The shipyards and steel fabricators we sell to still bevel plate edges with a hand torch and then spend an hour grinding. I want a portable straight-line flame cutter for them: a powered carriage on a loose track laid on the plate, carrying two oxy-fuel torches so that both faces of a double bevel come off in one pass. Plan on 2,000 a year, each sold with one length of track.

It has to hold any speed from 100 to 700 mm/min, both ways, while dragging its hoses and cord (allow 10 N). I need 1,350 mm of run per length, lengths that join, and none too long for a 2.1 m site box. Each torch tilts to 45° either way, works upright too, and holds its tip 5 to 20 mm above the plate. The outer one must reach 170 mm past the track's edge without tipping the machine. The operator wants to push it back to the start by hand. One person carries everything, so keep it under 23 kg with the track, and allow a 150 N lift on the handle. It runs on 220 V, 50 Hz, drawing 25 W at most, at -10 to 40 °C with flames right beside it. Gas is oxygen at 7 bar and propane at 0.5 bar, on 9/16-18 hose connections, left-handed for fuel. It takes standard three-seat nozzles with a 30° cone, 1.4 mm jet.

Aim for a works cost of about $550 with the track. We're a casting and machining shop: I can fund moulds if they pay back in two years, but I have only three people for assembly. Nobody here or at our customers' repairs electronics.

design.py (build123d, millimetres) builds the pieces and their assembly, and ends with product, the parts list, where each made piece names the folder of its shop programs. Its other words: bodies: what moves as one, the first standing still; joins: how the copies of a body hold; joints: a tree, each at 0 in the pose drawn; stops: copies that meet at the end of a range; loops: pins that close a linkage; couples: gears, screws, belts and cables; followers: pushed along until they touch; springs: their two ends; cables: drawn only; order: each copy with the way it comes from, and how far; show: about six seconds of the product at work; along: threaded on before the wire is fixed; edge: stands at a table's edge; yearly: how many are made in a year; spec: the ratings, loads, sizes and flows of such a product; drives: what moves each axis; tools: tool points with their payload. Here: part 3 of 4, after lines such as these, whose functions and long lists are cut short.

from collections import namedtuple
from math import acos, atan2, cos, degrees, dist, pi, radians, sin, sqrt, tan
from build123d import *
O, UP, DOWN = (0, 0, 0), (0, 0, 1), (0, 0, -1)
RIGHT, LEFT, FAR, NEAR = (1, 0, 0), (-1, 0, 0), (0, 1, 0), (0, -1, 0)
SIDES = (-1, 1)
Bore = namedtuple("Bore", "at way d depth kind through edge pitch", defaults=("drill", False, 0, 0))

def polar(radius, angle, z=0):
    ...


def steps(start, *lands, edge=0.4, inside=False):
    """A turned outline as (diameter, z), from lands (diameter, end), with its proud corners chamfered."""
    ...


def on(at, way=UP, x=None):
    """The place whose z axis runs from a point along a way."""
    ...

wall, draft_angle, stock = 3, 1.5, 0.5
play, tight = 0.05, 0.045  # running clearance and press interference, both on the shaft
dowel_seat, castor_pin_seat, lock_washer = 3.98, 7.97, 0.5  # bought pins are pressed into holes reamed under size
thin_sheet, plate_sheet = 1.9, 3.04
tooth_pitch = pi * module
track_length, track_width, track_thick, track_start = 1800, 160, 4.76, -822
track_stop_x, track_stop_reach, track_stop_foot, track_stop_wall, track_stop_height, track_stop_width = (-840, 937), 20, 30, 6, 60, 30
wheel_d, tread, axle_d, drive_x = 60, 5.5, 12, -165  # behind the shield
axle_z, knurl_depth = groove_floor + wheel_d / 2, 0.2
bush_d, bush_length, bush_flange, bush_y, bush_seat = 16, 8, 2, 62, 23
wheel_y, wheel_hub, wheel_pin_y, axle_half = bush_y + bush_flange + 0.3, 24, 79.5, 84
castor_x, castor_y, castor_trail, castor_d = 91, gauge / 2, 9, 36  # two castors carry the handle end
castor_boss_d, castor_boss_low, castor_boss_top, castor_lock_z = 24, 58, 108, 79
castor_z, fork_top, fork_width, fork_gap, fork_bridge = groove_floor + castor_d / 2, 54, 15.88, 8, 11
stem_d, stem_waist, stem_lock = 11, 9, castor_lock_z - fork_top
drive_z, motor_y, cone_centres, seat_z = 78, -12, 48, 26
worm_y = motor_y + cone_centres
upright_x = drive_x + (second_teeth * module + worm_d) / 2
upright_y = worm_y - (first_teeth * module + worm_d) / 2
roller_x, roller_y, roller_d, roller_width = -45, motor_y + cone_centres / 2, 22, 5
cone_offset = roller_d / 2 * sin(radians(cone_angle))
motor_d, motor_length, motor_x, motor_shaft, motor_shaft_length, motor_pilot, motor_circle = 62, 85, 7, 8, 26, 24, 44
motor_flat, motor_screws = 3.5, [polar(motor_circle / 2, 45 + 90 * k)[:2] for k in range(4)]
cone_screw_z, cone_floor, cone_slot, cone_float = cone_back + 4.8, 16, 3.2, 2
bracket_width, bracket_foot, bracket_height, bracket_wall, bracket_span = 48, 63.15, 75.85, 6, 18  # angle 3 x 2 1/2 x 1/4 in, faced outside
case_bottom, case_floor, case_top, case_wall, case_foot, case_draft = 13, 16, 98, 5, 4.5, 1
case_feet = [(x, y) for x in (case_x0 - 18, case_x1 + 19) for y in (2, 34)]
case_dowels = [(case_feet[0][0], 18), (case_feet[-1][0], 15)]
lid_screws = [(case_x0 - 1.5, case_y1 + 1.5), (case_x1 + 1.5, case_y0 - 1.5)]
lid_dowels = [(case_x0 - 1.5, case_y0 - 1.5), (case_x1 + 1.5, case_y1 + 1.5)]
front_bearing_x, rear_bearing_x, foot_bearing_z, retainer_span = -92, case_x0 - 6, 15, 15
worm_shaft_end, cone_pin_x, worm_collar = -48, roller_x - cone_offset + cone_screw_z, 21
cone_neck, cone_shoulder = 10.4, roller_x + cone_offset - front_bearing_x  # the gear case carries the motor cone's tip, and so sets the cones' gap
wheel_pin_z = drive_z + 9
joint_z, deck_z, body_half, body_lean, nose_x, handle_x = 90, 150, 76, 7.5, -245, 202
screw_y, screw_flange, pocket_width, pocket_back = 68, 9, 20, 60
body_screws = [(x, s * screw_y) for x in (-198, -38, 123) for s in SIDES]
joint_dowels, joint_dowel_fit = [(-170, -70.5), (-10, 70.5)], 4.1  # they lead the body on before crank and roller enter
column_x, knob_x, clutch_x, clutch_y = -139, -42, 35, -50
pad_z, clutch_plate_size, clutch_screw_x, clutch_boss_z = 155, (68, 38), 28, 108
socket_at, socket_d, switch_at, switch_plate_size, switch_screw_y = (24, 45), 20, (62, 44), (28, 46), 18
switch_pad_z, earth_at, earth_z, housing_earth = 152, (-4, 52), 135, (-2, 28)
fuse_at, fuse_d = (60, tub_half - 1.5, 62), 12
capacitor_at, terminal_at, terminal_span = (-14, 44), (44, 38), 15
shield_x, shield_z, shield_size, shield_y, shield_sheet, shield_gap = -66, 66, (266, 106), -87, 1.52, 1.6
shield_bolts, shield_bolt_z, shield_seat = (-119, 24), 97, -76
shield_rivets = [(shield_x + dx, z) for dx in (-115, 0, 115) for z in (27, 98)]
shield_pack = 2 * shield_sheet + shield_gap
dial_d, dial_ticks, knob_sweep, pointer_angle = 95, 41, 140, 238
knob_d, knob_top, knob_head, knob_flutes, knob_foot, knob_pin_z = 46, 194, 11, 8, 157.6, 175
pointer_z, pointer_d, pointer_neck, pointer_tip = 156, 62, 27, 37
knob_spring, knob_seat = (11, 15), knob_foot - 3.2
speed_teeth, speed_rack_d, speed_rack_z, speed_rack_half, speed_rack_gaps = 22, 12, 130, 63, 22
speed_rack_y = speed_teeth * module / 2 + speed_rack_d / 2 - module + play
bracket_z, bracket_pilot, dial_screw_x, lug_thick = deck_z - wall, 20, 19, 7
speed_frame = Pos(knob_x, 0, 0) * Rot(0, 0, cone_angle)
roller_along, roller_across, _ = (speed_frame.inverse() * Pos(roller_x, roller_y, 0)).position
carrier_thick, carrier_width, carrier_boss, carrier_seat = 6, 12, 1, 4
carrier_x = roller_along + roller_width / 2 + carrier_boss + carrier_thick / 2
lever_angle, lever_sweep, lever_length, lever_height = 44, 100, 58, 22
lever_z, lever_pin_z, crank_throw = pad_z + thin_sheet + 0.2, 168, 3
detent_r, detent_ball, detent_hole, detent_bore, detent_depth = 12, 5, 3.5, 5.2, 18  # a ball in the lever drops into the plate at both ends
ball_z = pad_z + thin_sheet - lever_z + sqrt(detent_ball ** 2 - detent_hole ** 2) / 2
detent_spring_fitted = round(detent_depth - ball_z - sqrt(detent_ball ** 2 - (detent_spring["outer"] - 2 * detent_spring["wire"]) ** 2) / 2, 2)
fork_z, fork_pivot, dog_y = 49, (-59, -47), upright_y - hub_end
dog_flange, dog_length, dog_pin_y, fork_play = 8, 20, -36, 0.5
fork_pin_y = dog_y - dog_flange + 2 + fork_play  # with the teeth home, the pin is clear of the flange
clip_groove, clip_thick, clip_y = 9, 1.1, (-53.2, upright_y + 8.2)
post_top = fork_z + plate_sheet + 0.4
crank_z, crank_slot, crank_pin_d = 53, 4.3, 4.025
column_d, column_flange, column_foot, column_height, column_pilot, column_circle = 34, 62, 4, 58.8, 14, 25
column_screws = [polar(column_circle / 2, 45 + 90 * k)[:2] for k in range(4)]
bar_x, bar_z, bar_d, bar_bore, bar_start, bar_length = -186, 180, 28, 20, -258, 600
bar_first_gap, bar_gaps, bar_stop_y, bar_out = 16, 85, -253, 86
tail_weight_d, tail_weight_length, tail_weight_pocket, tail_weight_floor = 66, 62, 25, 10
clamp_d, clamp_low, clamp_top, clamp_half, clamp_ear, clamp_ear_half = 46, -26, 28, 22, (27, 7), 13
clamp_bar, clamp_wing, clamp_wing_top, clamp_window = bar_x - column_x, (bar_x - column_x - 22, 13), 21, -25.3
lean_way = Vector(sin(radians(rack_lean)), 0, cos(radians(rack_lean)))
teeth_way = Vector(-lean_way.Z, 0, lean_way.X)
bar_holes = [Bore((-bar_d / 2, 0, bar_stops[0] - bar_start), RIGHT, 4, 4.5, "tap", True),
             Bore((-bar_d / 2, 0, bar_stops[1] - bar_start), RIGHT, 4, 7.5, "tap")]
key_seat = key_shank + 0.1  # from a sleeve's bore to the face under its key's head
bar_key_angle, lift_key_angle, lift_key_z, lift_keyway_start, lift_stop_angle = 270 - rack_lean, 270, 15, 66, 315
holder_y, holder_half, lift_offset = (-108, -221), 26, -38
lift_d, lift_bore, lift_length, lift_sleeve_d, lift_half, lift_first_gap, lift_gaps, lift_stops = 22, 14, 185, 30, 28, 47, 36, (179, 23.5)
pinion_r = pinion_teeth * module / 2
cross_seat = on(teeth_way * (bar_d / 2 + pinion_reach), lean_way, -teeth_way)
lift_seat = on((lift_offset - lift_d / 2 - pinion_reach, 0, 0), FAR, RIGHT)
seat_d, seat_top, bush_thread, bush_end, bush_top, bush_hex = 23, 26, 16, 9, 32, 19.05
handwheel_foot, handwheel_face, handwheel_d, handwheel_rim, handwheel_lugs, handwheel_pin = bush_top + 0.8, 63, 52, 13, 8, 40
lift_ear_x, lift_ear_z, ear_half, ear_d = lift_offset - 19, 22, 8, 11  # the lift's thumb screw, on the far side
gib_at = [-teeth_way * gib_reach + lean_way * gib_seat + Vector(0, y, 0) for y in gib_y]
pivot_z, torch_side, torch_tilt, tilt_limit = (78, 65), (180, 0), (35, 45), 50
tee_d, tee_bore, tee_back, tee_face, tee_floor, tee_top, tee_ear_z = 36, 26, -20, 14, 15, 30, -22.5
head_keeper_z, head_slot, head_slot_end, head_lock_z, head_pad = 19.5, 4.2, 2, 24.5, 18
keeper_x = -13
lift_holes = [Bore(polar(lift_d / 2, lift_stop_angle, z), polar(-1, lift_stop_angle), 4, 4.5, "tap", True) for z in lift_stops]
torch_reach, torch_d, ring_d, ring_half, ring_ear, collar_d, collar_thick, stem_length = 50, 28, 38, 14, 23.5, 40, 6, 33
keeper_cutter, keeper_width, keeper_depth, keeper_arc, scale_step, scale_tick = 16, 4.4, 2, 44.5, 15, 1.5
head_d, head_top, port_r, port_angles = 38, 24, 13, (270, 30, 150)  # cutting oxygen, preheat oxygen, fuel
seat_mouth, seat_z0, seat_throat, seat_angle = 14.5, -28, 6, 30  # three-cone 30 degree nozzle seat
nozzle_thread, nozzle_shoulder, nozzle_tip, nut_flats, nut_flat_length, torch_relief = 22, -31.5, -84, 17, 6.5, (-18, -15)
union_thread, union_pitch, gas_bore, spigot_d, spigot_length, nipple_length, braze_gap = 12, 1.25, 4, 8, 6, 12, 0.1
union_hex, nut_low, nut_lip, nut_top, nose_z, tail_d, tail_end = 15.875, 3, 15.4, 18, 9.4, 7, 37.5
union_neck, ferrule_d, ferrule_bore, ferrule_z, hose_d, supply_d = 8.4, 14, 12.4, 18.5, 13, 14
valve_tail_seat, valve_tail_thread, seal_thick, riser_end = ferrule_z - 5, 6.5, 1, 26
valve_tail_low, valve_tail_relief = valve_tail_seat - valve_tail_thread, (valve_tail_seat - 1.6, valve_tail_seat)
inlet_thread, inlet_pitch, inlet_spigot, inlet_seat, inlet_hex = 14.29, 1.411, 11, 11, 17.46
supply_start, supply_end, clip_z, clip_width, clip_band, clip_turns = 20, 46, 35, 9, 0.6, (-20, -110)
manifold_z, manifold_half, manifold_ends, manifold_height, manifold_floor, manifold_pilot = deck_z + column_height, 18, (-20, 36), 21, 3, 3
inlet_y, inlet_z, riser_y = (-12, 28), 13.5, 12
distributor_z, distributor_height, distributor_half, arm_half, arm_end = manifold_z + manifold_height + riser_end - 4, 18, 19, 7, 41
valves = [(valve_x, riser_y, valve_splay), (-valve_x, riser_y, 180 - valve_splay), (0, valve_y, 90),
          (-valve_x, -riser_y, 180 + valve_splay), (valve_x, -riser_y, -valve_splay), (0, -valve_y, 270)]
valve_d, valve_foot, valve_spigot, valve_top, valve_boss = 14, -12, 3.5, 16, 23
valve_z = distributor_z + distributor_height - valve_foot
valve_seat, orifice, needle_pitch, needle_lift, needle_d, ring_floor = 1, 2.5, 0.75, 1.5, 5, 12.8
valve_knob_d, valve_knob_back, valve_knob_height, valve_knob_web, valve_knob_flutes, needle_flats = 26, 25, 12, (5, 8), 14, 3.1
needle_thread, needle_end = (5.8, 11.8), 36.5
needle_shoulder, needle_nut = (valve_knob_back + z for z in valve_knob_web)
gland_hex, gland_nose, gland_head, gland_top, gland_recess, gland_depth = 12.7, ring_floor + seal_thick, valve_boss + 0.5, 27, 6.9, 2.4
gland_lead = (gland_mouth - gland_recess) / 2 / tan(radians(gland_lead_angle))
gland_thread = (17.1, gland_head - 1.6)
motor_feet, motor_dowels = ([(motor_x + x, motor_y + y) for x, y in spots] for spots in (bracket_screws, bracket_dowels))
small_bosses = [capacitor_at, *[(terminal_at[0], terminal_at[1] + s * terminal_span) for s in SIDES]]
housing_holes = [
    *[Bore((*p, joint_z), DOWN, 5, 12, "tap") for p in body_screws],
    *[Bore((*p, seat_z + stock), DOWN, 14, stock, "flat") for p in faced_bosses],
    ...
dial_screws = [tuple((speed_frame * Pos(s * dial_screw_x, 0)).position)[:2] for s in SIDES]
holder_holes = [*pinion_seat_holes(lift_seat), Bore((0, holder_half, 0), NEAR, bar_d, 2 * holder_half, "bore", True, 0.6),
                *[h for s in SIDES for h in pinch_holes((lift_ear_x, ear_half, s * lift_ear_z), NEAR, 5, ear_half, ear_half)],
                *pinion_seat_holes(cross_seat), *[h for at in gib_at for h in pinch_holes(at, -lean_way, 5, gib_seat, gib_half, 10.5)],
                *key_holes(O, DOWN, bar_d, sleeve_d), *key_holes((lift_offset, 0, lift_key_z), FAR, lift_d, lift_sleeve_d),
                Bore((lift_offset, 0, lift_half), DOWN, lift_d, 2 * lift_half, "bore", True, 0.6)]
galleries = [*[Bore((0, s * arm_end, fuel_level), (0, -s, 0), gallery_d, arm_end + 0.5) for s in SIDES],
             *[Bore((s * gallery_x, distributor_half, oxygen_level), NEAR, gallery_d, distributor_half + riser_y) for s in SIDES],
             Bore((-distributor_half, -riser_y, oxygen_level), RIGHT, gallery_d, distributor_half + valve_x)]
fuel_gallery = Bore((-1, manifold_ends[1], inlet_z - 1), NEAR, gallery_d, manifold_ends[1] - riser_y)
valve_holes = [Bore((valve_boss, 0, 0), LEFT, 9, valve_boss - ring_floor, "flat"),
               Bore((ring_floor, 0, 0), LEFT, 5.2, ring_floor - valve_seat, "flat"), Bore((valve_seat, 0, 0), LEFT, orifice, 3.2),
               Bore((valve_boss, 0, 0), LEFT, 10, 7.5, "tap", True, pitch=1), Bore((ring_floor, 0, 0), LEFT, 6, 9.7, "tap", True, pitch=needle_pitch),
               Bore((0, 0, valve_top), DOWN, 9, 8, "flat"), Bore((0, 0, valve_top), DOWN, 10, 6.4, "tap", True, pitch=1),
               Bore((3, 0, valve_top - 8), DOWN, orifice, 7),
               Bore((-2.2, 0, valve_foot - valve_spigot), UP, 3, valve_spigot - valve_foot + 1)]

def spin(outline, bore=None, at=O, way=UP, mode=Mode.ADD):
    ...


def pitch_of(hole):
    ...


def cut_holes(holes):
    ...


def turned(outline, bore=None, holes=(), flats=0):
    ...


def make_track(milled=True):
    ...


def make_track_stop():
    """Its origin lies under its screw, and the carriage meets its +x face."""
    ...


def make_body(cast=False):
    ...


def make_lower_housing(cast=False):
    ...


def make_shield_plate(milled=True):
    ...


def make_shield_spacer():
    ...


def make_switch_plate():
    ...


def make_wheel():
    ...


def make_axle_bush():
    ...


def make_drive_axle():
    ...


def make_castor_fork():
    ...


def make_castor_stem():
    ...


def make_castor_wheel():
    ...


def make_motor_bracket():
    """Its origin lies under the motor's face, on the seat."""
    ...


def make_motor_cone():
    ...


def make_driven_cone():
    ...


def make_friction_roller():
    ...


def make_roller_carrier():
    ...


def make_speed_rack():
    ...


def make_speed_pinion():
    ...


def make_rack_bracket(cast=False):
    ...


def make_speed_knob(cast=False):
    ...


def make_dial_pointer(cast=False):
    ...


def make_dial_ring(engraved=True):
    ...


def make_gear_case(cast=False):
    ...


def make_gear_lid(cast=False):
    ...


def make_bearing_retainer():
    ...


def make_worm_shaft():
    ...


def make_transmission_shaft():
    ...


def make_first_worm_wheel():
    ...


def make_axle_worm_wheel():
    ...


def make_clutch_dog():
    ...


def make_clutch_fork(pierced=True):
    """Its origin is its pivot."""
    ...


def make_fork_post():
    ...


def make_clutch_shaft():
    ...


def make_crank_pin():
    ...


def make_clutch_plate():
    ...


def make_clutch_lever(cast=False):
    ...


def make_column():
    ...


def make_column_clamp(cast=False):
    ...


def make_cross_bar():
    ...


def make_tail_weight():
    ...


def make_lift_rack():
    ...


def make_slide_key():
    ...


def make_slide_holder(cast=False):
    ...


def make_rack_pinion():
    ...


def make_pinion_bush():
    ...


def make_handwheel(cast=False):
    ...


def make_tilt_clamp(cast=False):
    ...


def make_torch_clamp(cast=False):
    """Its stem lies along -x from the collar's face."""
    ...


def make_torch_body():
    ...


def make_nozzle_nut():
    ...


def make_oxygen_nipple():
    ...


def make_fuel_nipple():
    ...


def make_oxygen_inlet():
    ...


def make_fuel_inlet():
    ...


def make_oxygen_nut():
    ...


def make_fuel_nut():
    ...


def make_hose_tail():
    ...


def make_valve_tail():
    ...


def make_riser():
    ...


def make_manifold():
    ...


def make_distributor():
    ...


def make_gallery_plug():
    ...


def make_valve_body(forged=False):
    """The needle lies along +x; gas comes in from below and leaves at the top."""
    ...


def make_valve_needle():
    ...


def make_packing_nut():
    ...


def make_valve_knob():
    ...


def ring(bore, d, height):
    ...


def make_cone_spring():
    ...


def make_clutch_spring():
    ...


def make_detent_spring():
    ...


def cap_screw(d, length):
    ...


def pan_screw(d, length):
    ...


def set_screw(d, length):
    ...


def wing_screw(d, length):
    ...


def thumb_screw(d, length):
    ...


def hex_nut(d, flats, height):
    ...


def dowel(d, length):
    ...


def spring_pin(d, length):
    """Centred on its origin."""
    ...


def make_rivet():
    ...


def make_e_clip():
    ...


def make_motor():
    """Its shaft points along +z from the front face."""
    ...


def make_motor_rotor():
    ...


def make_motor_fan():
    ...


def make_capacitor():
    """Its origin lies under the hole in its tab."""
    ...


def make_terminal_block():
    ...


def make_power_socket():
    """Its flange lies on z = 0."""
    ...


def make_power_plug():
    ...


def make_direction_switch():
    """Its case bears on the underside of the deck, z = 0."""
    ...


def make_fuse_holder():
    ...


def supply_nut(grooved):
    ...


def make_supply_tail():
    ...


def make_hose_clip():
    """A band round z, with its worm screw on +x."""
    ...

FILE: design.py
def make_nozzle():
    """Three lands seal in the torch's seat; the grooves between them feed the preheat holes."""
    land = lambda z: (seat_mouth - 2 * (z - seat_z0) * tan(radians(seat_angle / 2)), z)
    with BuildPart() as nozzle:
        spin([(8.5, nozzle_tip), (12.5, nozzle_tip + 22), (12.5, nozzle_shoulder), (18, nozzle_shoulder), (18, -28.5), land(-28.5), land(-25.8),
              (6.2, -25.8), (6.2, -21), land(-21), land(-18.6), (4.4, -18.6), (4.4, -15.4), land(-15.4), land(-13)],
             [(1.4, nozzle_tip), (1.4, nozzle_tip + 12), (3, nozzle_tip + 14), (3, -13)])
        cut_holes([Bore(polar(2.9, 60 * k, nozzle_tip), UP, 1, -18 - nozzle_tip, "flat") for k in range(6)])
    return nozzle.part


# ---- Places

def at(place, x=0, y=0, z=0):
    return [round(v, 4) for v in (place * Pos(x, y, z)).position]


def way_of(place, way=UP):
    return [round(v, 5) for v in (place * Pos(way)).position - place.position]


def meshed(seat, rack, first_gap):
    """A pinion's seat, turned so that a tooth stands in the rack's nearest gap."""
    miss = (first_gap - (rack.inverse() * seat).position.Z + tooth_pitch / 2) % tooth_pitch - tooth_pitch / 2
    return seat * Rot(0, 0, degrees(miss / pinion_r) * rolling(seat, rack))


def rolling(seat, rack):
    return round(Plane(seat).y_dir.dot(Plane(rack).z_dir))


track_stops = [Pos(x, 0, track_thick) * Rot(0, 0, turn) for x, turn in zip(track_stop_x, (0, 180))]
axle_place = on((drive_x, 0, axle_z), FAR, UP)
castors = [Pos(castor_x, s * castor_y, fork_top) for s in SIDES]
castor_axes = [on((castor_x - castor_trail, s * castor_y, castor_z), FAR) for s in SIDES]
castor_locks = [on((castor_x, s * castor_y, castor_lock_z), (0, s, 0)) for s in SIDES]
motor_place = on((motor_x, motor_y, drive_z), LEFT, UP)
motor_cone_place = on((roller_x + cone_offset, motor_y, drive_z), LEFT, UP)
worm_place = on((upright_x, worm_y, drive_z), RIGHT, NEAR)
along_worm = lambda x: worm_place * Pos(0, 0, x - upright_x)
small_bearings = [Pos(upright_x, upright_y, foot_bearing_z), Pos(upright_x, upright_y, case_top), along_worm(rear_bearing_x),
                  motor_cone_place * Pos(0, 0, cone_shoulder)]
roller_place = speed_frame * on((roller_along, roller_across, drive_z), LEFT, NEAR)
knob_place = Pos(knob_x, 0, 0) * Rot(0, 0, pointer_angle)
lever_place = Pos(clutch_x, clutch_y, lever_z) * Rot(0, 0, lever_angle)
shield_place = on((0, shield_y, 0), NEAR, RIGHT)
bracket_seats = [Pos(*p, seat_z + bracket_wall) for p in motor_feet]
earth_seats = [on((*earth_at, earth_z), DOWN), Pos(*housing_earth, seat_z)]
fuse_place = on(fuse_at, FAR, RIGHT)
clamp_place = Pos(column_x, 0, bar_z)
bar_place = on((bar_x, bar_start, bar_z), FAR, teeth_way)
holders = [Pos(bar_x, y, bar_z) for y in holder_y]
tees = [Pos(bar_x + lift_offset, y, z) * Rot(0, 0, side) for y, z, side in zip(holder_y, pivot_z, torch_side)]
lift_racks = [Pos(tee.position) * Pos(0, 0, tee_floor) * Rot(0, 0, 180) for tee in tees]
torch_clamps = [tee * Pos(tee_face, 0, 0) * Rot(tilt, 0, 0) for tee, tilt in zip(tees, torch_tilt)]
torches = [clamp * Pos(torch_reach, 0, 0) for clamp in torch_clamps]
pinions = [*[meshed(h * cross_seat, bar_place, bar_first_gap) for h in holders],
           *[meshed(h * lift_seat, rack, lift_first_gap) for h, rack in zip(holders, lift_racks)]]
lift_ear = lambda side: on((lift_ear_x, ear_half, side * lift_ear_z), FAR, RIGHT)
gib_ear = lambda k: on(gib_at[k], lean_way, FAR)
slide_keys = [*[place * on((0, 0, -bar_d / 2 - key_seat), DOWN, FAR) for place in (*holders, Pos(bar_x, 0, bar_z))],
              *[place * on((lift_offset, lift_d / 2 + key_seat, lift_key_z), FAR, UP) for place in holders]]
manifold_place, distributor_place = Pos(column_x, 0, manifold_z), Pos(column_x, 0, distributor_z)

ports = [[torch * Rot(0, 0, a) * Pos(port_r, 0, head_top) for a in port_angles] for torch in torches]
inlets = [manifold_place * on((manifold_half, y, inlet_z), RIGHT, UP) for y in inlet_y]
risers = [manifold_place * Pos(0, s * riser_y, manifold_height) for s in SIDES]
oxygen_unions = [*ports[0][:2], *ports[1][:2], risers[0]]
fuel_unions = [ports[0][2], ports[1][2], risers[1]]
hose_ends = [*ports[0], *ports[1]]
valve_places = [Pos(column_x + x, y, valve_z) * Rot(0, 0, a) for x, y, a in valves]
outlets = [place * Pos(0, 0, valve_top + seal_thick - valve_tail_seat) for place in valve_places]
needles = [place * on(O, RIGHT, UP) for place in valve_places]

# ---- Hoses: the middle of each bundle of three
bundle_r = 7.7
inner_route = [("carriage", (-140, 14, 372)), ("carriage", (-147, -18, 408)), ("carriage", (-167, -70, 407)), ("carriage", (-191, -115, 364)),
               ("column", (-228, -150, 292)), ("holder 1", (-292, -165, 197)), ("holder 1", (-371, -160, 147)), ("holder 1", (-427, -130, 150)),
               ("holder 1", (-432, -88, 186)), ("holder 1", (-385, -48, 213)), ("lift 1", (-315, -28, 196))]
outer_route = [("carriage", (-139, -26, 374)), ("carriage", (-141, -65, 405)), ("carriage", (-148, -116, 402)), ("column", (-155, -158, 352)),
               ("holder 2", (-158, -245, 274)), ("holder 2", (-161, -296, 222)), ("lift 2", (-162, -303, 168))]
oxygen_route = [(-50, -12, 223), (15, -9, 215), (89, -3, 202), (153, 10, 183), (207, 24, 174), (277, 42, 178), (336, 68, 194)]
fuel_route = [(-50, 26, 224), (9, 17, 221), (86, 12, 209), (150, 24, 192), (204, 38, 180), (275, 56, 184), (334, 80, 207)]
cord_route = [(20, 45, 218), (0, 44, 232), (-18, 32, 236), (0, 18, 240), (55, 3, 226), (90, 0, 214), (154, 2, 192), (196, 10, 176),
              (241, 35, 200), (277, 45, 191), (336, 66, 206)]
tie_places = [on((-156, -86, 401), (-0.2, -1, -0.15), (1, -0.2, 0)), on((88, 4, 207), (1, 0.15, -0.25), (0.05, -1, -0.4)),
              on((276, 48, 183), (1, 0.3, 0.2), (0.22, -1, -0.4))]
tie_sizes, tie_head = [(62, 40, 55), (38, 28, 4), (38, 28, 4)], 7


if __name__ == "__main__":
    wheel, axle_bush, shield_plate, shield_spacer = make_wheel(), make_axle_bush(), make_shield_plate(), make_shield_spacer()
    holder, lift_rack, pinion, pinion_bush, handwheel = make_slide_holder(), make_lift_rack(), make_rack_pinion(), make_pinion_bush(), make_handwheel()
    tilt_clamp, torch_clamp, torch_body, nozzle_nut, nozzle = make_tilt_clamp(), make_torch_clamp(), make_torch_body(), make_nozzle_nut(), make_nozzle()
    oxygen_nipple, fuel_nipple, oxygen_nut, fuel_nut = make_oxygen_nipple(), make_fuel_nipple(), make_oxygen_nut(), make_fuel_nut()
    hose_tail, valve_tail, riser, gallery_plug = make_hose_tail(), make_valve_tail(), make_riser(), make_gallery_plug()
    valve_body, valve_needle, packing_nut, valve_knob = make_valve_body(), make_valve_needle(), make_packing_nut(), make_valve_knob()
    ferrule = turned(steps(ferrule_z, (ferrule_d, tail_end), edge=0.3),
                     [(tail_d, ferrule_z), (tail_d, ferrule_z + 2), (ferrule_bore, ferrule_z + 2), (ferrule_bore, tail_end)])
    rivet, e_clip, o_ring = make_rivet(), make_e_clip(), Torus(3.1, 0.6)
    cap_m4, cap_m5, long_m5, stop_screw = cap_screw(4, 10), cap_screw(5, 12), cap_screw(5, 16), cap_screw(4, 6)
    pan_m3, pan_m4, pan_m5, body_screw, pan_m6 = pan_screw(3, 8), pan_screw(4, 12), pan_screw(5, 16), pan_screw(5, 20), pan_screw(6, 25)
    wing_m5, thumb_m5, set_m4, nut_m3 = wing_screw(5, 16), thumb_screw(5, 16), set_screw(4, 6), hex_nut(3, 5.5, 2.4)
    lock_m4, lock_m5, earth_lug, packing_washer = ring(4.3, 9, lock_washer), ring(5.3, 10, lock_washer), ring(4.3, 11, 1), ring(5.2, 8.9, seal_thick)
    washer_m6, wave_m8, dowel_4, long_dowel = ring(6.4, 12, 1.6), ring(8.4, 16, 0.5), dowel(4, 10), dowel(4, 16)
    pin_3, pin_4, motor_screw, head_screw = spring_pin(3, 16), spring_pin(4, 24), cap_screw(4, 12), wing_screw(5, 10)
    castor_fork, castor_stem, castor_wheel, castor_pin = make_castor_fork(), make_castor_stem(), make_castor_wheel(), dowel(8, 16)
    lock_nut, lock_screw, slide_key, tail_seal = hex_nut(6, 10, 5.2), cap_screw(6, 12), make_slide_key(), ring(10.2, 13.4, seal_thick)
    supply_tail, hose_clip = make_supply_tail(), make_hose_clip()
    track_stop, track_screw = make_track_stop(), wing_screw(4, 10)
    inner_688, outer_688, panel_nut = ring(8, 10.6, 5), ring(11, 16, 5), hex_nut(12, 15, 2.5)
    assembly = Compound(children=[
        Pos(O) * make_track(),  # Track-1
        *[place * track_stop for place in track_stops],  # Track stop
        *[place * Pos(0, 0, track_stop_wall) * Rot(0, 0, 90) * track_screw for place in track_stops],  # Track screw
        Pos(O) * make_lower_housing(),  # Lower housing-1
        Pos(O) * make_body(),  # Body-1
        *[Pos(*p, joint_z + screw_flange) * body_screw for p in body_screws],  # Body screw
        *[Pos(*p, joint_z - 6) * long_dowel for p in joint_dowels],  # Long dowel
        *[shield_place * Pos(0, 0, z) * shield_plate for z in (0, shield_sheet + shield_gap)],  # Shield plate
        *[shield_place * Pos(*p, shield_pack) * rivet for p in shield_rivets],  # Rivet
        *[shield_place * Pos(*p, shield_sheet) * washer_m6 for p in shield_rivets],  # Washer M6
        *[shield_place * Pos(x, shield_bolt_z, z) * washer_m6 for z in (shield_sheet, shield_pack) for x in shield_bolts],  # Washer M6
        *[shield_place * Pos(x, shield_bolt_z, shield_pack + 1.6) * pan_m6 for x in shield_bolts],  # Shield screw
        *[on((x, shield_seat, shield_bolt_z), NEAR) * shield_spacer for x in shield_bolts],  # Shield spacer

        *[on((drive_x, s * bush_y, axle_z), (0, s, 0)) * axle_bush for s in SIDES],  # Axle bush
        axle_place * make_drive_axle(),  # Drive axle-1
        *[on((drive_x, s * wheel_y, axle_z), (0, s, 0), UP) * wheel for s in SIDES],  # Wheel
        *[Pos(drive_x, s * wheel_pin_y, axle_z) * pin_4 for s in SIDES],  # Wheel pin
        *[place * castor_fork for place in castors],  # Castor fork
        *[place * castor_stem for place in castors],  # Castor stem
        *[place * castor_wheel for place in castor_axes],  # Castor wheel
        *[place * Pos(0, 0, -8) * castor_pin for place in castor_axes],  # Castor pin
        *[place * Pos(0, 0, 11) * lock_nut for place in castor_locks],  # Castor lock nut
        *[place * Pos(0, 0, stem_waist / 2 + 12) * lock_screw for place in castor_locks],  # Castor lock screw

        Pos(O) * make_gear_case(),  # Gear case-1
        Pos(0, 0, case_top) * make_gear_lid(),  # Gear lid-1
        *[Pos(*p, seat_z + case_foot) * cap_m5 for p in case_feet],  # Screw M5
        *[place * lock_m5 for place in bracket_seats],  # Lock washer M5
        *[place * Pos(0, 0, lock_washer) * long_m5 for place in bracket_seats],  # Bracket screw
        *[Pos(*p, seat_z - 6) * long_dowel for p in motor_dowels],  # Long dowel
        *[Pos(*p, seat_z - 6) * dowel_4 for p in case_dowels],  # Dowel
        *[Pos(*p, case_top - 7) * dowel_4 for p in lid_dowels],  # Dowel
        *[Pos(*p, case_top + wall) * cap_m4 for p in lid_screws],  # Screw M4
        *[motor_place * Pos(*p, bracket_wall) * lock_m4 for p in motor_screws],  # Lock washer M4
        *[motor_place * Pos(*p, bracket_wall + lock_washer) * motor_screw for p in motor_screws],  # Motor screw
        *[manifold_place * Pos(s * column_circle / 2, 0, manifold_floor) * cap_m4 for s in SIDES],  # Screw M4
        *[place * inner_688 for place in small_bearings],  # Bearing 688 inner
        *[place * outer_688 for place in small_bearings],  # Bearing 688 outer
        along_worm(front_bearing_x - 6) * ring(10, 13.8, 6),  # Bearing 6900 inner-1
        along_worm(front_bearing_x - 6) * ring(14.4, 22, 6),  # Bearing 6900 outer-1
        along_worm(front_bearing_x) * Rot(0, 0, 90) * make_bearing_retainer(),  # Bearing retainer-1
        *[along_worm(front_bearing_x + thin_sheet) * Pos(0, s * retainer_span) * pan_m3 for s in SIDES],  # Screw M3
        worm_place * make_worm_shaft(),  # Worm shaft-1
        on((upright_x, upright_y, axle_z), UP, LEFT) * make_transmission_shaft(),  # Transmission shaft-1
        Pos(upright_x, upright_y, drive_z) * make_first_worm_wheel(),  # First worm wheel-1
        on((upright_x, upright_y, wheel_pin_z), RIGHT) * pin_3,  # Spring pin-1
        on((drive_x, upright_y, axle_z), NEAR, RIGHT) * make_axle_worm_wheel(),  # Axle worm wheel-1

        Pos(motor_x, motor_y, seat_z) * make_motor_bracket(),  # Motor bracket-1
        motor_place * make_motor(),  # Motor-1
        motor_place * make_motor_rotor(),  # Motor rotor-1
        motor_place * Pos(0, 0, -motor_length - 9.5) * make_motor_fan(),  # Motor fan-1
        motor_cone_place * make_motor_cone(),  # Motor cone-1
        motor_cone_place * on((motor_flat + 6, 0, cone_screw_z), RIGHT) * set_m4,  # Set screw-1
        along_worm(roller_x - cone_offset) * make_driven_cone(),  # Driven cone-1
        along_worm(worm_shaft_end) * make_cone_spring(),  # Cone spring-1
        Pos(cone_pin_x, worm_y, drive_z) * pin_3,  # Spring pin-2
        roller_place * make_friction_roller(),  # Friction roller-1
        roller_place * Pos(0, 0, -roller_width / 2) * ring(4, 6.9, 5),  # Bearing 624 inner-1
        roller_place * Pos(0, 0, -roller_width / 2) * ring(7.4, 13, 5),  # Bearing 624 outer-1
        roller_place * Pos(0, 0, roller_width / 2) * cap_m4,  # Screw M4-5
        roller_place * Pos(0, 0, roller_along - carrier_x - carrier_thick / 2) * make_roller_carrier(),  # Roller carrier-1
        speed_frame * Pos(carrier_x, speed_rack_y, speed_rack_z + speed_rack_d / 2 - 1) * cap_screw(3, 16),  # Carrier screw-1
        speed_frame * on((carrier_x, speed_rack_y, speed_rack_z), RIGHT, NEAR) * make_speed_rack(),  # Speed rack-1
        speed_frame * Pos(0, 0, speed_rack_z) * make_speed_pinion(),  # Speed pinion-1
        speed_frame * Pos(0, 0, bracket_z) * make_rack_bracket(),  # Rack bracket-1
        speed_frame * Pos(0, 0, deck_z) * make_dial_ring(),  # Dial ring-1
        *[Pos(*p, deck_z + plate_sheet) * pan_m4 for p in dial_screws],  # Dial screw
        knob_place * Pos(0, 0, knob_seat) * ring(*knob_spring, knob_foot - knob_seat),  # Knob wave washer-1
        knob_place * Pos(0, 0, pointer_z) * make_dial_pointer(),  # Dial pointer-1
        knob_place * Pos(0, 0, knob_foot) * make_speed_knob(),  # Speed knob-1
        knob_place * on((0, 0, knob_pin_z), FAR) * spring_pin(3, 26),  # Knob pin-1

        on((drive_x, dog_y, axle_z), NEAR, RIGHT) * make_clutch_dog(),  # Clutch dog-1
        Pos(drive_x, dog_pin_y, axle_z) * spring_pin(4, 20),  # Dog pin-1
        axle_place * Pos(0, 0, clip_y[0] + clip_thick) * make_clutch_spring(),  # Clutch spring-1
        *[on((drive_x, y, axle_z), FAR, DOWN) * e_clip for y in clip_y],  # E-clip
        Pos(*fork_pivot, seat_z) * make_fork_post(),  # Fork post-1
        Pos(*fork_pivot, fork_z) * make_clutch_fork(),  # Clutch fork-1
        Pos(*fork_pivot, post_top) * ring(5.3, 10, 1),  # Post washer-1
        Pos(*fork_pivot, post_top + 1) * cap_screw(5, 35),  # Post screw-1
        Pos(drive_x, fork_pin_y, fork_z - 4.5) * dowel_4,  # Dowel-5
        Pos(clutch_x - crank_throw, clutch_y, crank_z) * make_crank_pin(),  # Crank pin-1
        Pos(clutch_x, clutch_y, crank_z) * make_clutch_shaft(),  # Clutch shaft-1
        Pos(clutch_x, clutch_y, pad_z) * make_clutch_plate(),  # Clutch plate-1
        *[Pos(clutch_x + s * clutch_screw_x, clutch_y + 4, pad_z + thin_sheet) * pan_m3 for s in SIDES],  # Screw M3
        lever_place * make_clutch_lever(),  # Clutch lever-1
        lever_place * Pos(detent_r, 0, ball_z) * Sphere(detent_ball / 2),  # Detent ball-1
        lever_place * Pos(detent_r, 0, detent_depth - detent_spring_fitted) * make_detent_spring(),  # Detent spring-1
        lever_place * on((0, 0, lever_pin_z - lever_z), FAR) * pin_3,  # Spring pin-3

        Pos(*socket_at, pad_z) * make_power_socket(),  # Power socket-1
        Pos(*socket_at, bracket_z - 3) * hex_nut(socket_d, 24, 3),  # Socket nut-1
        Pos(*socket_at, pad_z) * make_power_plug(),  # Power plug-1
        Pos(*switch_at, switch_pad_z) * make_switch_plate(),  # Switch plate-1
        *[Pos(switch_at[0], switch_at[1] + s * switch_screw_y, switch_pad_z + thin_sheet) * pan_m3 for s in SIDES],  # Screw M3
        Pos(*switch_at, bracket_z) * make_direction_switch(),  # Direction switch-1
        Pos(*switch_at, switch_pad_z + thin_sheet) * panel_nut,  # Panel nut-1
        fuse_place * make_fuse_holder(),  # Fuse holder-1
        fuse_place * Pos(0, 0, -4.75) * panel_nut,  # Panel nut-2
        Pos(*capacitor_at, seat_z) * make_capacitor(),  # Run capacitor-1
        Pos(*terminal_at, seat_z) * make_terminal_block(),  # Terminal block-1
        *[Pos(*p, seat_z + 2) * pan_m3 for p in small_bosses],  # Screw M3
        *[place * earth_lug for place in earth_seats],  # Earth lug
        *[place * Pos(0, 0, 1) * lock_m4 for place in earth_seats],  # Lock washer M4
        *[place * Pos(0, 0, 1 + lock_washer) * cap_m4 for place in earth_seats],  # Screw M4

        Pos(column_x, 0, deck_z) * make_column(),  # Column-1
        *[on((column_x + x, y, deck_z - 2 * wall), DOWN) * long_m5 for x, y in column_screws],  # Column screw
        clamp_place * make_column_clamp(),  # Column clamp-1
        clamp_place * on((clamp_ear[0], clamp_ear_half, clamp_ear[1]), FAR) * ring(8.4, 16, 1.6),  # Clamp washer-1
        clamp_place * on((clamp_ear[0], clamp_ear_half + 1.6, clamp_ear[1]), FAR) * cap_screw(8, 25),  # Clamp bolt-1
        clamp_place * on((*clamp_wing, clamp_wing_top), UP, RIGHT) * wing_screw(6, 30),  # Bar wing screw-1
        bar_place * make_cross_bar(),  # Cross bar-1
        bar_place * Pos(0, 0, bar_length - tail_weight_pocket) * make_tail_weight(),  # Tail weight-1
        bar_place * Pos(0, 0, bar_length + tail_weight_floor) * cap_screw(8, 25),  # Clamp bolt-2
        *[bar_place * on(hole.at, LEFT) * stop_screw for hole in bar_holes],  # Stop screw
        *[place * holder for place in holders],  # Slide holder
        *[place * lift_rack for place in lift_racks],  # Lift rack
        *[place * on(hole.at, -Vector(hole.way)) * stop_screw for hole in lift_holes for place in lift_racks],  # Stop screw
        *[place * slide_key for place in slide_keys],  # Slide key
        *[place * ear * pan_m5 for place in holders for ear in (gib_ear(0), gib_ear(2), lift_ear(-1))],  # Gib screw
        *[place * gib_ear(1) * wing_m5 for place in holders],  # Wing screw
        *[place * lift_ear(1) * thumb_m5 for place in holders],  # Thumb screw
        *[place * pinion for place in pinions],  # Rack pinion
        *[place * pinion_bush for place in pinions],  # Pinion bush
        *[place * Pos(0, 0, bush_top + 0.05) * wave_m8 for place in pinions],  # Wave washer
        *[place * Pos(0, 0, handwheel_foot) * handwheel for place in pinions],  # Handwheel
        *[place * on((0, 0, handwheel_pin), RIGHT) * pin_3 for place in pinions],  # Spring pin
        *[place * tilt_clamp for place in tees],  # Tilt clamp
        *[place * on((0, (lift_d - play) / 2 + 10, head_lock_z), FAR, RIGHT) * head_screw for place in tees],  # Head screw
        *[place * on((0, -ear_half, tee_ear_z), NEAR, RIGHT) * wing_m5 for place in tees],  # Wing screw
        *[place * on((keeper_x, tee_bore / 2 - keeper_depth + 6.3, 0), FAR) * set_m4 for place in tees],  # Set screw
        *[place * on((0, -lift_d / 2 - 3.6, head_keeper_z), NEAR) * set_m4 for place in tees],  # Set screw
        *[place * torch_clamp for place in torch_clamps],  # Torch clamp
        *[place * on((ring_ear, ear_half, 0), FAR, UP) * wing_m5 for place in torches],  # Wing screw
        *[place * torch_body for place in torches],  # Torch body
        *[place * nozzle for place in torches],  # Nozzle
        *[place * nozzle_nut for place in torches],  # Nozzle nut

        manifold_place * make_manifold(),  # Manifold-1
        distributor_place * make_distributor(),  # Distributor-1
        *[distributor_place * on(g.at, g.way) * gallery_plug for g in galleries],  # Gallery plug
        manifold_place * on(fuel_gallery.at, fuel_gallery.way) * gallery_plug,  # Gallery plug-6
        *[place * oxygen_nipple for place in oxygen_unions],  # Oxygen nipple
        *[place * fuel_nipple for place in fuel_unions],  # Fuel nipple
        *[place * oxygen_nut for place in oxygen_unions],  # Oxygen nut
        *[place * fuel_nut for place in fuel_unions],  # Fuel nut
        *[place * riser for place in risers],  # Riser
        *[place * hose_tail for place in hose_ends],  # Hose tail
        *[place * ferrule for place in hose_ends + outlets],  # Ferrule
        inlets[0] * make_oxygen_inlet(),  # Oxygen inlet-1
        inlets[1] * make_fuel_inlet(),  # Fuel inlet-1
        inlets[0] * supply_nut(False),  # Oxygen supply nut-1
        inlets[1] * supply_nut(True),  # Fuel supply nut-1
        *[place * supply_tail for place in inlets],  # Supply tail
        inlets[0] * Pos(0, 0, supply_start) * ring(tail_d - 0.4, supply_d, supply_end - supply_start),  # Oxygen hose-1
        inlets[1] * Pos(0, 0, supply_start) * ring(tail_d - 0.4, supply_d, supply_end - supply_start),  # Fuel hose-1
        *[place * Pos(0, 0, clip_z) * Rot(0, 0, turn) * hose_clip for place, turn in zip(inlets, clip_turns)],  # Hose clip
        *[place * valve_body for place in valve_places],  # Valve body
        *[place * Pos(0, 0, valve_top) * tail_seal for place in valve_places],  # Tail seal
        *[place * valve_tail for place in outlets],  # Valve tail
        *[place * valve_needle for place in needles],  # Valve needle
        *[place * Pos(0, 0, ring_floor) * packing_washer for place in needles],  # Packing washer
        *[place * Pos(0, 0, gland_nose + (gland_lead + gland_depth) / 2) * o_ring for place in needles],  # O-ring
        *[place * packing_nut for place in needles],  # Packing nut
        *[place * Pos(0, 0, valve_knob_back) * valve_knob for place in needles],  # Valve knob
        *[place * Pos(0, 0, needle_nut) * nut_m3 for place in needles],  # Knob nut
    ])


# ---- The product

def copies(name, *numbers):
    return [f"{name}-{n}" for n in numbers]


def span(name, first, last):
    return copies(name, *range(first, last + 1))


def each(number, *names):
    return [f"{name}-{number}" for name in names]


def put(names, way=None, travel=0, **more):
    names = [names] if isinstance(names, str) else names
    return {"put": names, **({"from": list(way), "travel": travel} if way is not None else {}), **more}


def thread(male, d, pitch, start, end):
    point = lambda p: list(p) if isinstance(p, tuple) else [0, 0, p]
    return {"male": male, "d": d, "pitch": pitch, "from": point(start), "to": point(end)}


def tapped(holes):
    return [thread(False, h.d, pitch_of(h), h.at, tuple(Vector(h.at) + Vector(h.way) * h.depth)) for h in holes if h.kind == "tap"]


def hose_bundle(starts, route, ends, torch, colours, turns):
    """Three hoses, twisted about a route from their valves to a torch; the last of each list is the fuel's."""
    mouths = [[Vector(at(place, z=tail_end)) for place in group] for group in (starts, ends)]
    line = [sum(mouths[0], Vector()) / 3, *[Vector(p) for _, p in route], sum(mouths[1], Vector()) / 3]
    ways = [Vector(UP), *[((b - a).normalized() + (c - b).normalized()).normalized() for a, b, c in zip(line, line[1:], line[2:])], Vector(way_of(ends[0], DOWN))]
    frames, side = [], Vector(RIGHT)
    for point, way in zip(line, ways):
        side = (side - way * side.dot(way)).normalized()
        frames.append(Plane(point, side, way))
    bearing = lambda frame, p: degrees(atan2(frame.to_local_coords(p).Y, frame.to_local_coords(p).X))
    wrapped = lambda angle: (angle + 180) % 360 - 180
    twist = wrapped(bearing(frames[-1], mouths[1][2]) - bearing(frames[0], mouths[0][2])) + 360 * turns
    hoses = []
    for mouth, colour in zip(mouths[0], colours):
        first = 120 * round(wrapped(bearing(frames[0], mouth) - bearing(frames[0], mouths[0][2])) / 120) + bearing(frames[0], mouths[0][2])
        end = min(mouths[1], key=lambda p: abs(wrapped(bearing(frames[-1], p) - first - twist)))
        middle = [[body, at(Location(frame), *polar(bundle_r, first + twist * (k + 1) / (len(route) + 1))), list(frame.z_dir)]
                  for k, ((body, _), frame) in enumerate(zip(route, frames[1:]))]
        hoses.append({"d": hose_d, "finish": colour, "through": [["carriage", list(mouth), list(UP)], *middle, [torch, list(end), list(ways[-1])]]})
    return hoses


def lead(d, finish, points, leaves=None, arrives=None):
    """A hose, cord or wire that stays on the carriage."""
    line = [Vector(p) for p in points]
    runs = [(b - a).normalized() for a, b in zip(line, line[1:])]
    ways = [Vector(leaves or runs[0]), *[(a + b).normalized() for a, b in zip(runs, runs[1:])], Vector(arrives or runs[-1])]
    return {"d": d, "finish": finish, "through": [["carriage", list(p), list(w)] for p, w in zip(line, ways)]}


def tie(place, length, width, tail):
    """A nylon strap round some hoses, with its free end, and its locking head."""
    loop = [at(place, length / 2 * cos(radians(a)), width / 2 * sin(radians(a)), a / 100) for a in range(0, 361, 45)]
    return [lead(4, TIE_NYLON, [*loop, at(place, length / 2 + tail, tail / 10 + 3, 3.6)]),
            lead(tie_head, TIE_NYLON, [at(place, length / 2 + out, 1, 2.5) for out in (0, tie_head - 1)])]


A380, ZINC, BRASS, BRONZE = "aluminium A380", "zinc", "brass C360", "phosphor bronze"
S235, FREE_STEEL, C45, SHEET_ALU, BAR_ALU = "mild steel S235", "free-cutting steel 11SMnPb30", "steel C45", "aluminium 5052-H32", "aluminium 6061-T6"
BODY_PAINT, HOLDER_PAINT, SHIELD_PAINT, TIE_NYLON = "#a39c84 paint", "#aaa59a paint", "#55332a paint", "#ddd6b8 plastic"
RED_HOSE, BLUE_HOSE, DARK_HOSE, GREEN_HOSE = "#8a3f2e rubber", "#39424e rubber", "#3a3a36 rubber", "#3f5238 rubber"
MOTOR = "capacitor induction motor 220 V 9 W 1500 rpm, reversible"
NOZZLE_SEAT = thread(True, nozzle_thread, 1.5, seat_z0, -18)

made = {
    (S235, "#54432f paint"): ["Track"],
    (A380, BODY_PAINT): ["Body", "Lower housing"],
    (A380, HOLDER_PAINT): ["Column clamp", "Tilt clamp", "Torch clamp"],
    ("aluminium A356", HOLDER_PAINT): ["Slide holder"],
    (A380, "aluminium"): ["Gear case", "Gear lid", "Rack bracket"],
    (ZINC, "chrome"): ["Speed knob", "Clutch lever", "Handwheel", "Valve knob"],
    ("steel DC01", SHIELD_PAINT): ["Shield plate"],
    (S235, "zinc steel"): ["Clutch fork", "Clutch plate", "Bearing retainer"],
    (S235, "blackened steel"): ["Castor fork"],
    (S235, "brass"): ["Cross bar"],
    (S235, "nickel"): ["Lift rack"],
    (ZINC, "nickel"): ["Dial pointer"],
    (SHEET_ALU, "aluminium"): ["Dial ring", "Switch plate"],
    (BAR_ALU, "aluminium"): ["Column", "Roller carrier", "Motor bracket", "Track stop"],
    (FREE_STEEL, "blackened steel"): ["Tail weight", "Wheel", "Castor wheel", "Castor stem", "Shield spacer", "Fork post", "Clutch shaft", "Speed rack", "Speed pinion"],
    (C45, "blackened steel"): ["Drive axle", "Rack pinion", "Clutch dog", "Crank pin"],
    (C45, "steel"): ["Worm shaft", "Transmission shaft", "Motor cone", "Driven cone"],
    ("bearing steel 100Cr6", "steel"): ["Friction roller"],
    (BRONZE, "bronze"): ["Axle bush", "First worm wheel", "Axle worm wheel"],
    ("spring steel", "steel"): ["Cone spring", "Clutch spring", "Detent spring"],
    (BRASS, "brass"): ["Pinion bush", "Torch body", "Oxygen nipple", "Fuel nipple", "Oxygen nut", "Fuel nut", "Hose tail", "Valve tail",
                       "Riser", "Manifold", "Distributor", "Gallery plug", "Packing nut", "Oxygen inlet", "Fuel inlet", "Slide key"],
    (BRASS, "nickel"): ["Nozzle nut"],
    ("stainless steel 303", "stainless steel"): ["Valve needle"],
    ("brass CW617N", "brass"): ["Valve body"],
}
bought = {
    "Body screw": "ISO7045 M5x20", "Shield screw": "ISO7045 M6x25", "Dial screw": "ISO7045 M4x12", "Gib screw": "ISO7045 M5x16", "Screw M3": "ISO7045 M3x8",
    "Screw M4": "ISO4762 M4x10", "Screw M5": "ISO4762 M5x12", "Column screw": "ISO4762 M5x16", "Post screw": "ISO4762 M5x35", "Stop screw": "ISO4762 M4x6",
    "Carrier screw": "ISO4762 M3x16", "Set screw": "ISO4026 M4x6", "Lock washer M4": "DIN137 M4", "Lock washer M5": "DIN137 M5",
    "Castor lock nut": "ISO4032 M6", "Knob nut": "ISO4032 M3", "Washer M6": "ISO7089 M6", "Post washer": "ISO7089 M5",
    "Clamp washer": "ISO7089 M8", "Wave washer": "DIN137 M8", "E-clip": "DIN6799 9", "Dowel": "ISO2338 4x10",
    "Long dowel": "ISO2338 4x16", "Castor pin": "ISO2338 8x16", "O-ring": "ORING 5x1.2", "Detent ball": "BALL 5",
    "Motor screw": "ISO4762 M4x12", "Bracket screw": "ISO4762 M5x16",
    **{f"Bearing {size} {half}": f"BEARING {size}" for size in (688, 6900, 624) for half in ("inner", "outer")},
}
spring_pins = {"Spring pin": "3 x 16", "Knob pin": "3 x 26", "Dog pin": "4 x 20", "Wheel pin": "4 x 24", "Rack pin": "4 x 28"}
pieces = {
    **{name: {"folder": name.lower().replace(" ", "_"), "material": material, "finish": finish} for (material, finish), names in made.items() for name in names},
    **{name: {"bought": standard} for name, standard in bought.items()},
    **{name: {"bought": f"spring pin ISO 8752, {size}", "material": "spring steel", "finish": "blackened steel"} for name, size in spring_pins.items()},
    "Wing screw": {"bought": "wing screw DIN 316 M5 x 16", "material": "brass", "finish": "brass", "threads": [thread(True, 5, 0.8, 0, -16)]},
    "Head screw": {"bought": "wing screw DIN 316 M5 x 10", "material": "brass", "finish": "brass", "threads": [thread(True, 5, 0.8, 0, -10)]},
    "Thumb screw": {"bought": "knurled thumb screw DIN 464 M5 x 16", "material": "brass", "finish": "brass", "threads": [thread(True, 5, 0.8, 0, -16)]},
    "Track screw": {"bought": "wing screw DIN 316 M4 x 10", "material": "brass", "finish": "brass", "threads": [thread(True, 4, 0.7, 0, -10)]},
    "Bar wing screw": {"bought": "wing screw DIN 316 M6 x 30", "material": "brass", "finish": "brass", "threads": [thread(True, 6, 1, 0, -30)]},
    "Motor": {"bought": MOTOR, "finish": "dark grey paint", "grams": 950, "threads": [thread(False, 4, 0.7, (*p, 0), (*p, -9)) for p in motor_screws]},
    "Motor rotor": {"bought": MOTOR, "finish": "steel", "grams": 310},
    "Motor fan": {"bought": "push-on fan impeller 54 mm, bore 8", "material": "aluminium", "finish": "aluminium", "grams": 11},
    "Run capacitor": {"bought": "motor run capacitor CBB61 0.8 uF 450 V", "finish": "black plastic", "grams": 18},
    "Terminal block": {"bought": "keyed plug-in terminal block, 3 poles, 250 V 6 A", "finish": "white plastic", "grams": 12},
    "Power socket": {"bought": "keyed panel socket, 3 poles, 250 V 5 A", "finish": "nickel", "grams": 35, "threads": [thread(True, socket_d, 1, 0, -16)]},
    "Socket nut": {"bought": "panel nut M20 x 1", "material": "brass", "finish": "nickel", "threads": [thread(False, socket_d, 1, 0, 3)]},
    "Power plug": {"bought": "keyed cord plug, 3 poles, 250 V 5 A, with cord grip", "finish": "grey plastic", "grams": 30},
    "Direction switch": {"bought": "toggle switch on-off-on 250 V 6 A", "finish": "nickel", "grams": 25, "threads": [thread(True, 12, 0.75, 0, 13)]},
    "Fuse holder": {"bought": "panel fuse holder with fuse 5 x 20, 250 V 1 A", "finish": "black plastic", "grams": 8, "threads": [thread(True, fuse_d, 0.75, 0, -10)]},
    "Panel nut": {"bought": "panel nut M12 x 0.75", "material": "brass", "finish": "nickel", "threads": [thread(False, 12, 0.75, 0, 2.5)]},
    "Packing washer": {"bought": "copper ring DIN 7603 A 5 x 9", "material": "copper", "finish": "copper"},
    "Tail seal": {"bought": "copper ring DIN 7603 A 10 x 13.5", "material": "copper", "finish": "copper"},
    "Knob wave washer": {"bought": "crest-to-crest wave spring 15 x 11, 5.2 free, 80 N at 3.2", "material": "spring steel", "finish": "steel"},
    **{f"{gas} supply nut": {"bought": f"hose nut {standard}", "material": "brass", "finish": "brass", "threads": [thread(False, inlet_thread, inlet_pitch, nut_low, nut_lip - 2)]}
       for gas, standard in (("Oxygen", "CGA 022, 9/16-18"), ("Fuel", "CGA 023, 9/16-18 left hand"))},
    "Supply tail": {"bought": "hose nipple CGA 022 / 023 for hose of 1/4 in bore", "material": "brass", "finish": "brass"},
    "Oxygen hose": {"bought": "oxygen hose ISO 3821, 6.3 mm bore, 20 bar", "material": "rubber EPDM", "finish": GREEN_HOSE},
    "Fuel hose": {"bought": "propane hose ISO 3821, 6.3 mm bore, 20 bar", "material": "rubber NBR", "finish": RED_HOSE},
    "Hose clip": {"bought": "worm-drive hose clip DIN 3017, 10 to 16 mm", "material": "stainless steel", "finish": "stainless steel"},
    "Earth lug": {"bought": "earth ring terminal M4", "material": "brass", "finish": "brass"},
    "Nozzle": {"bought": "three-cone cutting nozzle, 1.4 mm", "material": "copper", "finish": "copper"},
    "Castor lock screw": {"bought": "ISO4762 M6x12", "finish": "zinc steel"},
    "Clamp bolt": {"bought": "ISO4762 M8x25", "finish": "zinc steel"},
    "Rivet": {"bought": f"RIVET 6x{shield_pack:g}", "finish": SHIELD_PAINT},
    "Ferrule": {"bought": "crimp ferrule for gas hose of 6 mm bore", "material": "brass", "finish": "brass"},
}

for name, threads in {
    "Lower housing": tapped(housing_holes), "Slide holder": tapped(holder_holes),
    "Valve body": tapped(valve_holes), "Pinion bush": [thread(True, bush_thread, 1, bush_end, seat_top - 2)],
    "Torch body": [NOZZLE_SEAT], "Nozzle nut": [thread(False, nozzle_thread, 1.5, -28.5, -17)],
    "Valve needle": [thread(True, 6, needle_pitch, *needle_thread), thread(True, 3, 0.5, needle_nut, needle_end)],
    "Packing nut": [thread(True, 10, 1, *gland_thread)], "Valve tail": [thread(True, 10, 1, valve_tail_low, valve_tail_relief[0])],
    **{f"{gas} nipple": [thread(True, union_thread, union_pitch, 0, nipple_length)] for gas in ("Oxygen", "Fuel")},
    **{f"{gas} inlet": [thread(True, inlet_thread, inlet_pitch, 0, nipple_length)] for gas in ("Oxygen", "Fuel")},
    **{f"{gas} nut": [thread(False, union_thread, union_pitch, nut_low, nut_lip - 2)] for gas in ("Oxygen", "Fuel")},
}.items():
    pieces[name]["threads"] = threads

TORCHES, CASTORS, VALVES = (1, 2), (1, 2), range(1, 7)
bodies = {
    "track": ["Track-1", *span("Track stop", 1, 2), *span("Track screw", 1, 2)],
    "carriage": [
        *each(1, "Lower housing", "Body", "Gear case", "Gear lid",
              "Bearing 6900 outer", "Bearing retainer", "Motor bracket", "Motor", "Rack bracket", "Dial ring", "Knob wave washer", "Fork post",
              "Post washer", "Post screw", "Clutch plate", "Power socket", "Socket nut", "Power plug", "Switch plate", "Direction switch",
              "Fuse holder", "Run capacitor", "Terminal block", "Column", "Manifold", "Distributor",
              "Oxygen inlet", "Fuel inlet", "Oxygen supply nut", "Fuel supply nut", "Oxygen hose", "Fuel hose"),
        *span("Body screw", 1, 6), *span("Rivet", 1, 6), *span("Washer M6", 1, 10), *span("Screw M5", 1, 4), *span("Motor screw", 1, 4),
        *span("Dowel", 1, 4), *span("Long dowel", 1, 4), *span("Screw M4", 1, 4), *span("Screw M4", 6, 7), *span("Bearing 688 outer", 1, 4),
        *span("Screw M3", 1, 9), *span("Column screw", 1, 4), *span("Lock washer M4", 1, 6), *span("Gallery plug", 1, 6), *span("Ferrule", 7, 12),
        *each(5, "Oxygen nipple", "Oxygen nut"), *each(3, "Fuel nipple", "Fuel nut"),
        *[name for n in (1, 2) for name in each(n, "Shield plate", "Shield screw", "Shield spacer", "Dial screw", "Panel nut", "Riser", "Earth lug", "Lock washer M5",
                                                "Bracket screw", "Axle bush", "Castor lock nut", "Castor lock screw", "Supply tail", "Hose clip")],
        *[name for n in VALVES for name in each(n, "Valve body", "Valve tail", "Tail seal", "Packing washer", "O-ring", "Packing nut")]],
    "drive axle": [*each(1, "Drive axle", "Dog pin", "Clutch spring"), *span("Wheel", 1, 2), *span("Wheel pin", 1, 2), *span("E-clip", 1, 2)],
    "axle wheel": ["Axle worm wheel-1"],
    **{f"castor {n}": each(n, "Castor fork", "Castor stem", "Castor pin") for n in CASTORS},
    **{f"castor wheel {n}": each(n, "Castor wheel") for n in CASTORS},
    "transmission": [*each(1, "Transmission shaft", "First worm wheel", "Spring pin"), *span("Bearing 688 inner", 1, 2)],
    "worm": [*each(1, "Worm shaft", "Bearing 6900 inner", "Driven cone", "Cone spring"), "Bearing 688 inner-3", "Spring pin-2"],
    "rotor": [*each(1, "Motor rotor", "Motor fan", "Motor cone", "Set screw"), "Bearing 688 inner-4"],
    "roller": each(1, "Friction roller", "Bearing 624 outer"),
    "carrier": [*each(1, "Speed rack", "Roller carrier", "Carrier screw", "Bearing 624 inner"), "Screw M4-5"],
    "knob": each(1, "Speed pinion", "Speed knob", "Dial pointer", "Knob pin"),
    "lever": [*each(1, "Clutch shaft", "Clutch lever", "Crank pin", "Detent spring"), "Spring pin-3"],
    "ball": ["Detent ball-1"],
    "fork": ["Clutch fork-1", "Dowel-5"],
    "dog": ["Clutch dog-1"],
    "column": [*each(1, "Column clamp", "Clamp washer", "Clamp bolt", "Bar wing screw"), "Slide key-3"],
    "bar": ["Cross bar-1", "Tail weight-1", "Clamp bolt-2", *span("Stop screw", 1, 2)],
    **{f"holder {n}": [*each(n, "Slide holder", "Wing screw", "Thumb screw"), *span("Gib screw", 3 * n - 2, 3 * n), *copies("Slide key", n, n + 3),
                       *[name for k in (n, n + 2) for name in each(k, "Pinion bush", "Wave washer")]] for n in TORCHES},
    **{f"handwheel {n}": [*each(n, "Rack pinion", "Handwheel"), f"Spring pin-{n + 3}"] for n in range(1, 5)},
    **{f"lift {n}": [f"Lift rack-{n}", *copies("Stop screw", n + 2, n + 4)] for n in TORCHES},
    **{f"head {n}": [*each(n, "Tilt clamp", "Head screw"), f"Wing screw-{n + 2}", *copies("Set screw", n + 1, n + 3)] for n in TORCHES},
    **{f"torch {n}": [*each(n, "Torch clamp", "Torch body", "Nozzle", "Nozzle nut", "Fuel nipple", "Fuel nut"), f"Wing screw-{n + 4}",
                      *span("Oxygen nipple", 2 * n - 1, 2 * n), *span("Oxygen nut", 2 * n - 1, 2 * n),
                      *span("Hose tail", 3 * n - 2, 3 * n), *span("Ferrule", 3 * n - 2, 3 * n)] for n in TORCHES},
    **{f"needle {n}": each(n, "Valve needle", "Valve knob", "Knob nut") for n in VALVES},
}

joins = [
    *[[a, b, "press"] for a, b in [
        *[(f"Axle bush-{n}", "Lower housing-1") for n in (1, 2)], *[(pin, "Lower housing-1") for pin in span("Long dowel", 1, 4)],
        *[(f"Wheel pin-{n}", part) for n in (1, 2) for part in (f"Wheel-{n}", "Drive axle-1")],
        *[(part, f"Castor fork-{n}") for n in CASTORS for part in each(n, "Castor stem", "Castor pin")], ("Dog pin-1", "Drive axle-1"),
        ("Dowel-1", "Lower housing-1"), ("Dowel-2", "Lower housing-1"), ("Dowel-3", "Gear case-1"), ("Dowel-4", "Gear case-1"),
        ("Dowel-5", "Clutch fork-1"), ("Crank pin-1", "Clutch shaft-1"), ("Bearing 688 outer-4", "Gear case-1"),
        ("Bearing 688 outer-1", "Gear case-1"), ("Bearing 688 outer-2", "Gear lid-1"), ("Bearing 688 outer-3", "Gear case-1"),
        ("Bearing 6900 inner-1", "Worm shaft-1"), ("Bearing 624 outer-1", "Friction roller-1"),
        ("Spring pin-1", "Transmission shaft-1"), ("Spring pin-1", "First worm wheel-1"), ("Spring pin-2", "Worm shaft-1"),
        ("Spring pin-3", "Clutch shaft-1"), ("Spring pin-3", "Clutch lever-1"), ("Motor fan-1", "Motor rotor-1"),
        *[("Knob pin-1", part) for part in each(1, "Speed pinion", "Speed knob", "Dial pointer")],
        *[(f"Spring pin-{n + 3}", part) for n in range(1, 5) for part in each(n, "Rack pinion", "Handwheel")],
        *[(key, f"Slide holder-{n}") for n in TORCHES for key in copies("Slide key", n, n + 3)], ("Slide key-3", "Column clamp-1")]],
    ["Power plug-1", "Power socket-1", "press"],  # pushed in by hand and held by its sprung contacts
    *[[a, b, "solder"] for a, b in [  # silver-brazed by torch, not soft-soldered
        *[(f"Oxygen nipple-{n}", part) for n, part in enumerate(copies("Torch body", 1, 1, 2, 2) + ["Manifold-1"], 1)],
        *[(f"Fuel nipple-{n}", part) for n, part in enumerate(copies("Torch body", 1, 2) + ["Manifold-1"], 1)],
        *[(part, "Manifold-1") for part in each(1, "Oxygen inlet", "Fuel inlet")], *[(f"Valve body-{n}", "Distributor-1") for n in VALVES],
        *[(part, "Distributor-1") for part in span("Riser", 1, 2) + span("Gallery plug", 1, 5)], ("Gallery plug-6", "Manifold-1")]],
    # Each ferrule is crimped on its hose, and grips the tail through the hose's wall
    *[[f"Ferrule-{n}", tail, "crimp"] for n, tail in enumerate(span("Hose tail", 1, 6) + span("Valve tail", 1, 6), 1)],
    *[join for n, hose in enumerate(each(1, "Oxygen hose", "Fuel hose"), 1) for join in ([hose, f"Supply tail-{n}", "press"], [f"Hose clip-{n}", hose, "clamp"])],
    *[[f"Torch clamp-{n}", f"Torch body-{n}", "clamp"] for n in TORCHES],
    *[[clip, "Drive axle-1", "snap"] for clip in span("E-clip", 1, 2)],
]


def joint(name, kind, on_body, moves, place, way=UP, **more):
    return {"name": name, "type": kind, "on": on_body, "moves": moves, "at": at(place), "axis": way_of(place, way), **more}


bar_in, holder_gap, swivel_range = 16.5, 35, [-80, 74]
end_gap = holder_y[1] - holder_half - bar_stop_y - 3.5
lift_ranges = [[bar_z + lift_half + 3.5 - (z + tee_floor + lift_stops[0]), bar_z - lift_half - 3.5 - (z + tee_floor + lift_stops[1])] for z in pivot_z]
tilt_ranges = [[-tilt_limit - tilt, tilt_limit - tilt] for tilt in torch_tilt]
head_ranges = [[0, 180], [-180, 0]]
swivel_room = {"bar": -bar_out, "cross 1": -holder_gap, "lift 1": 30, "lift 2": 40, "head 2": -180}
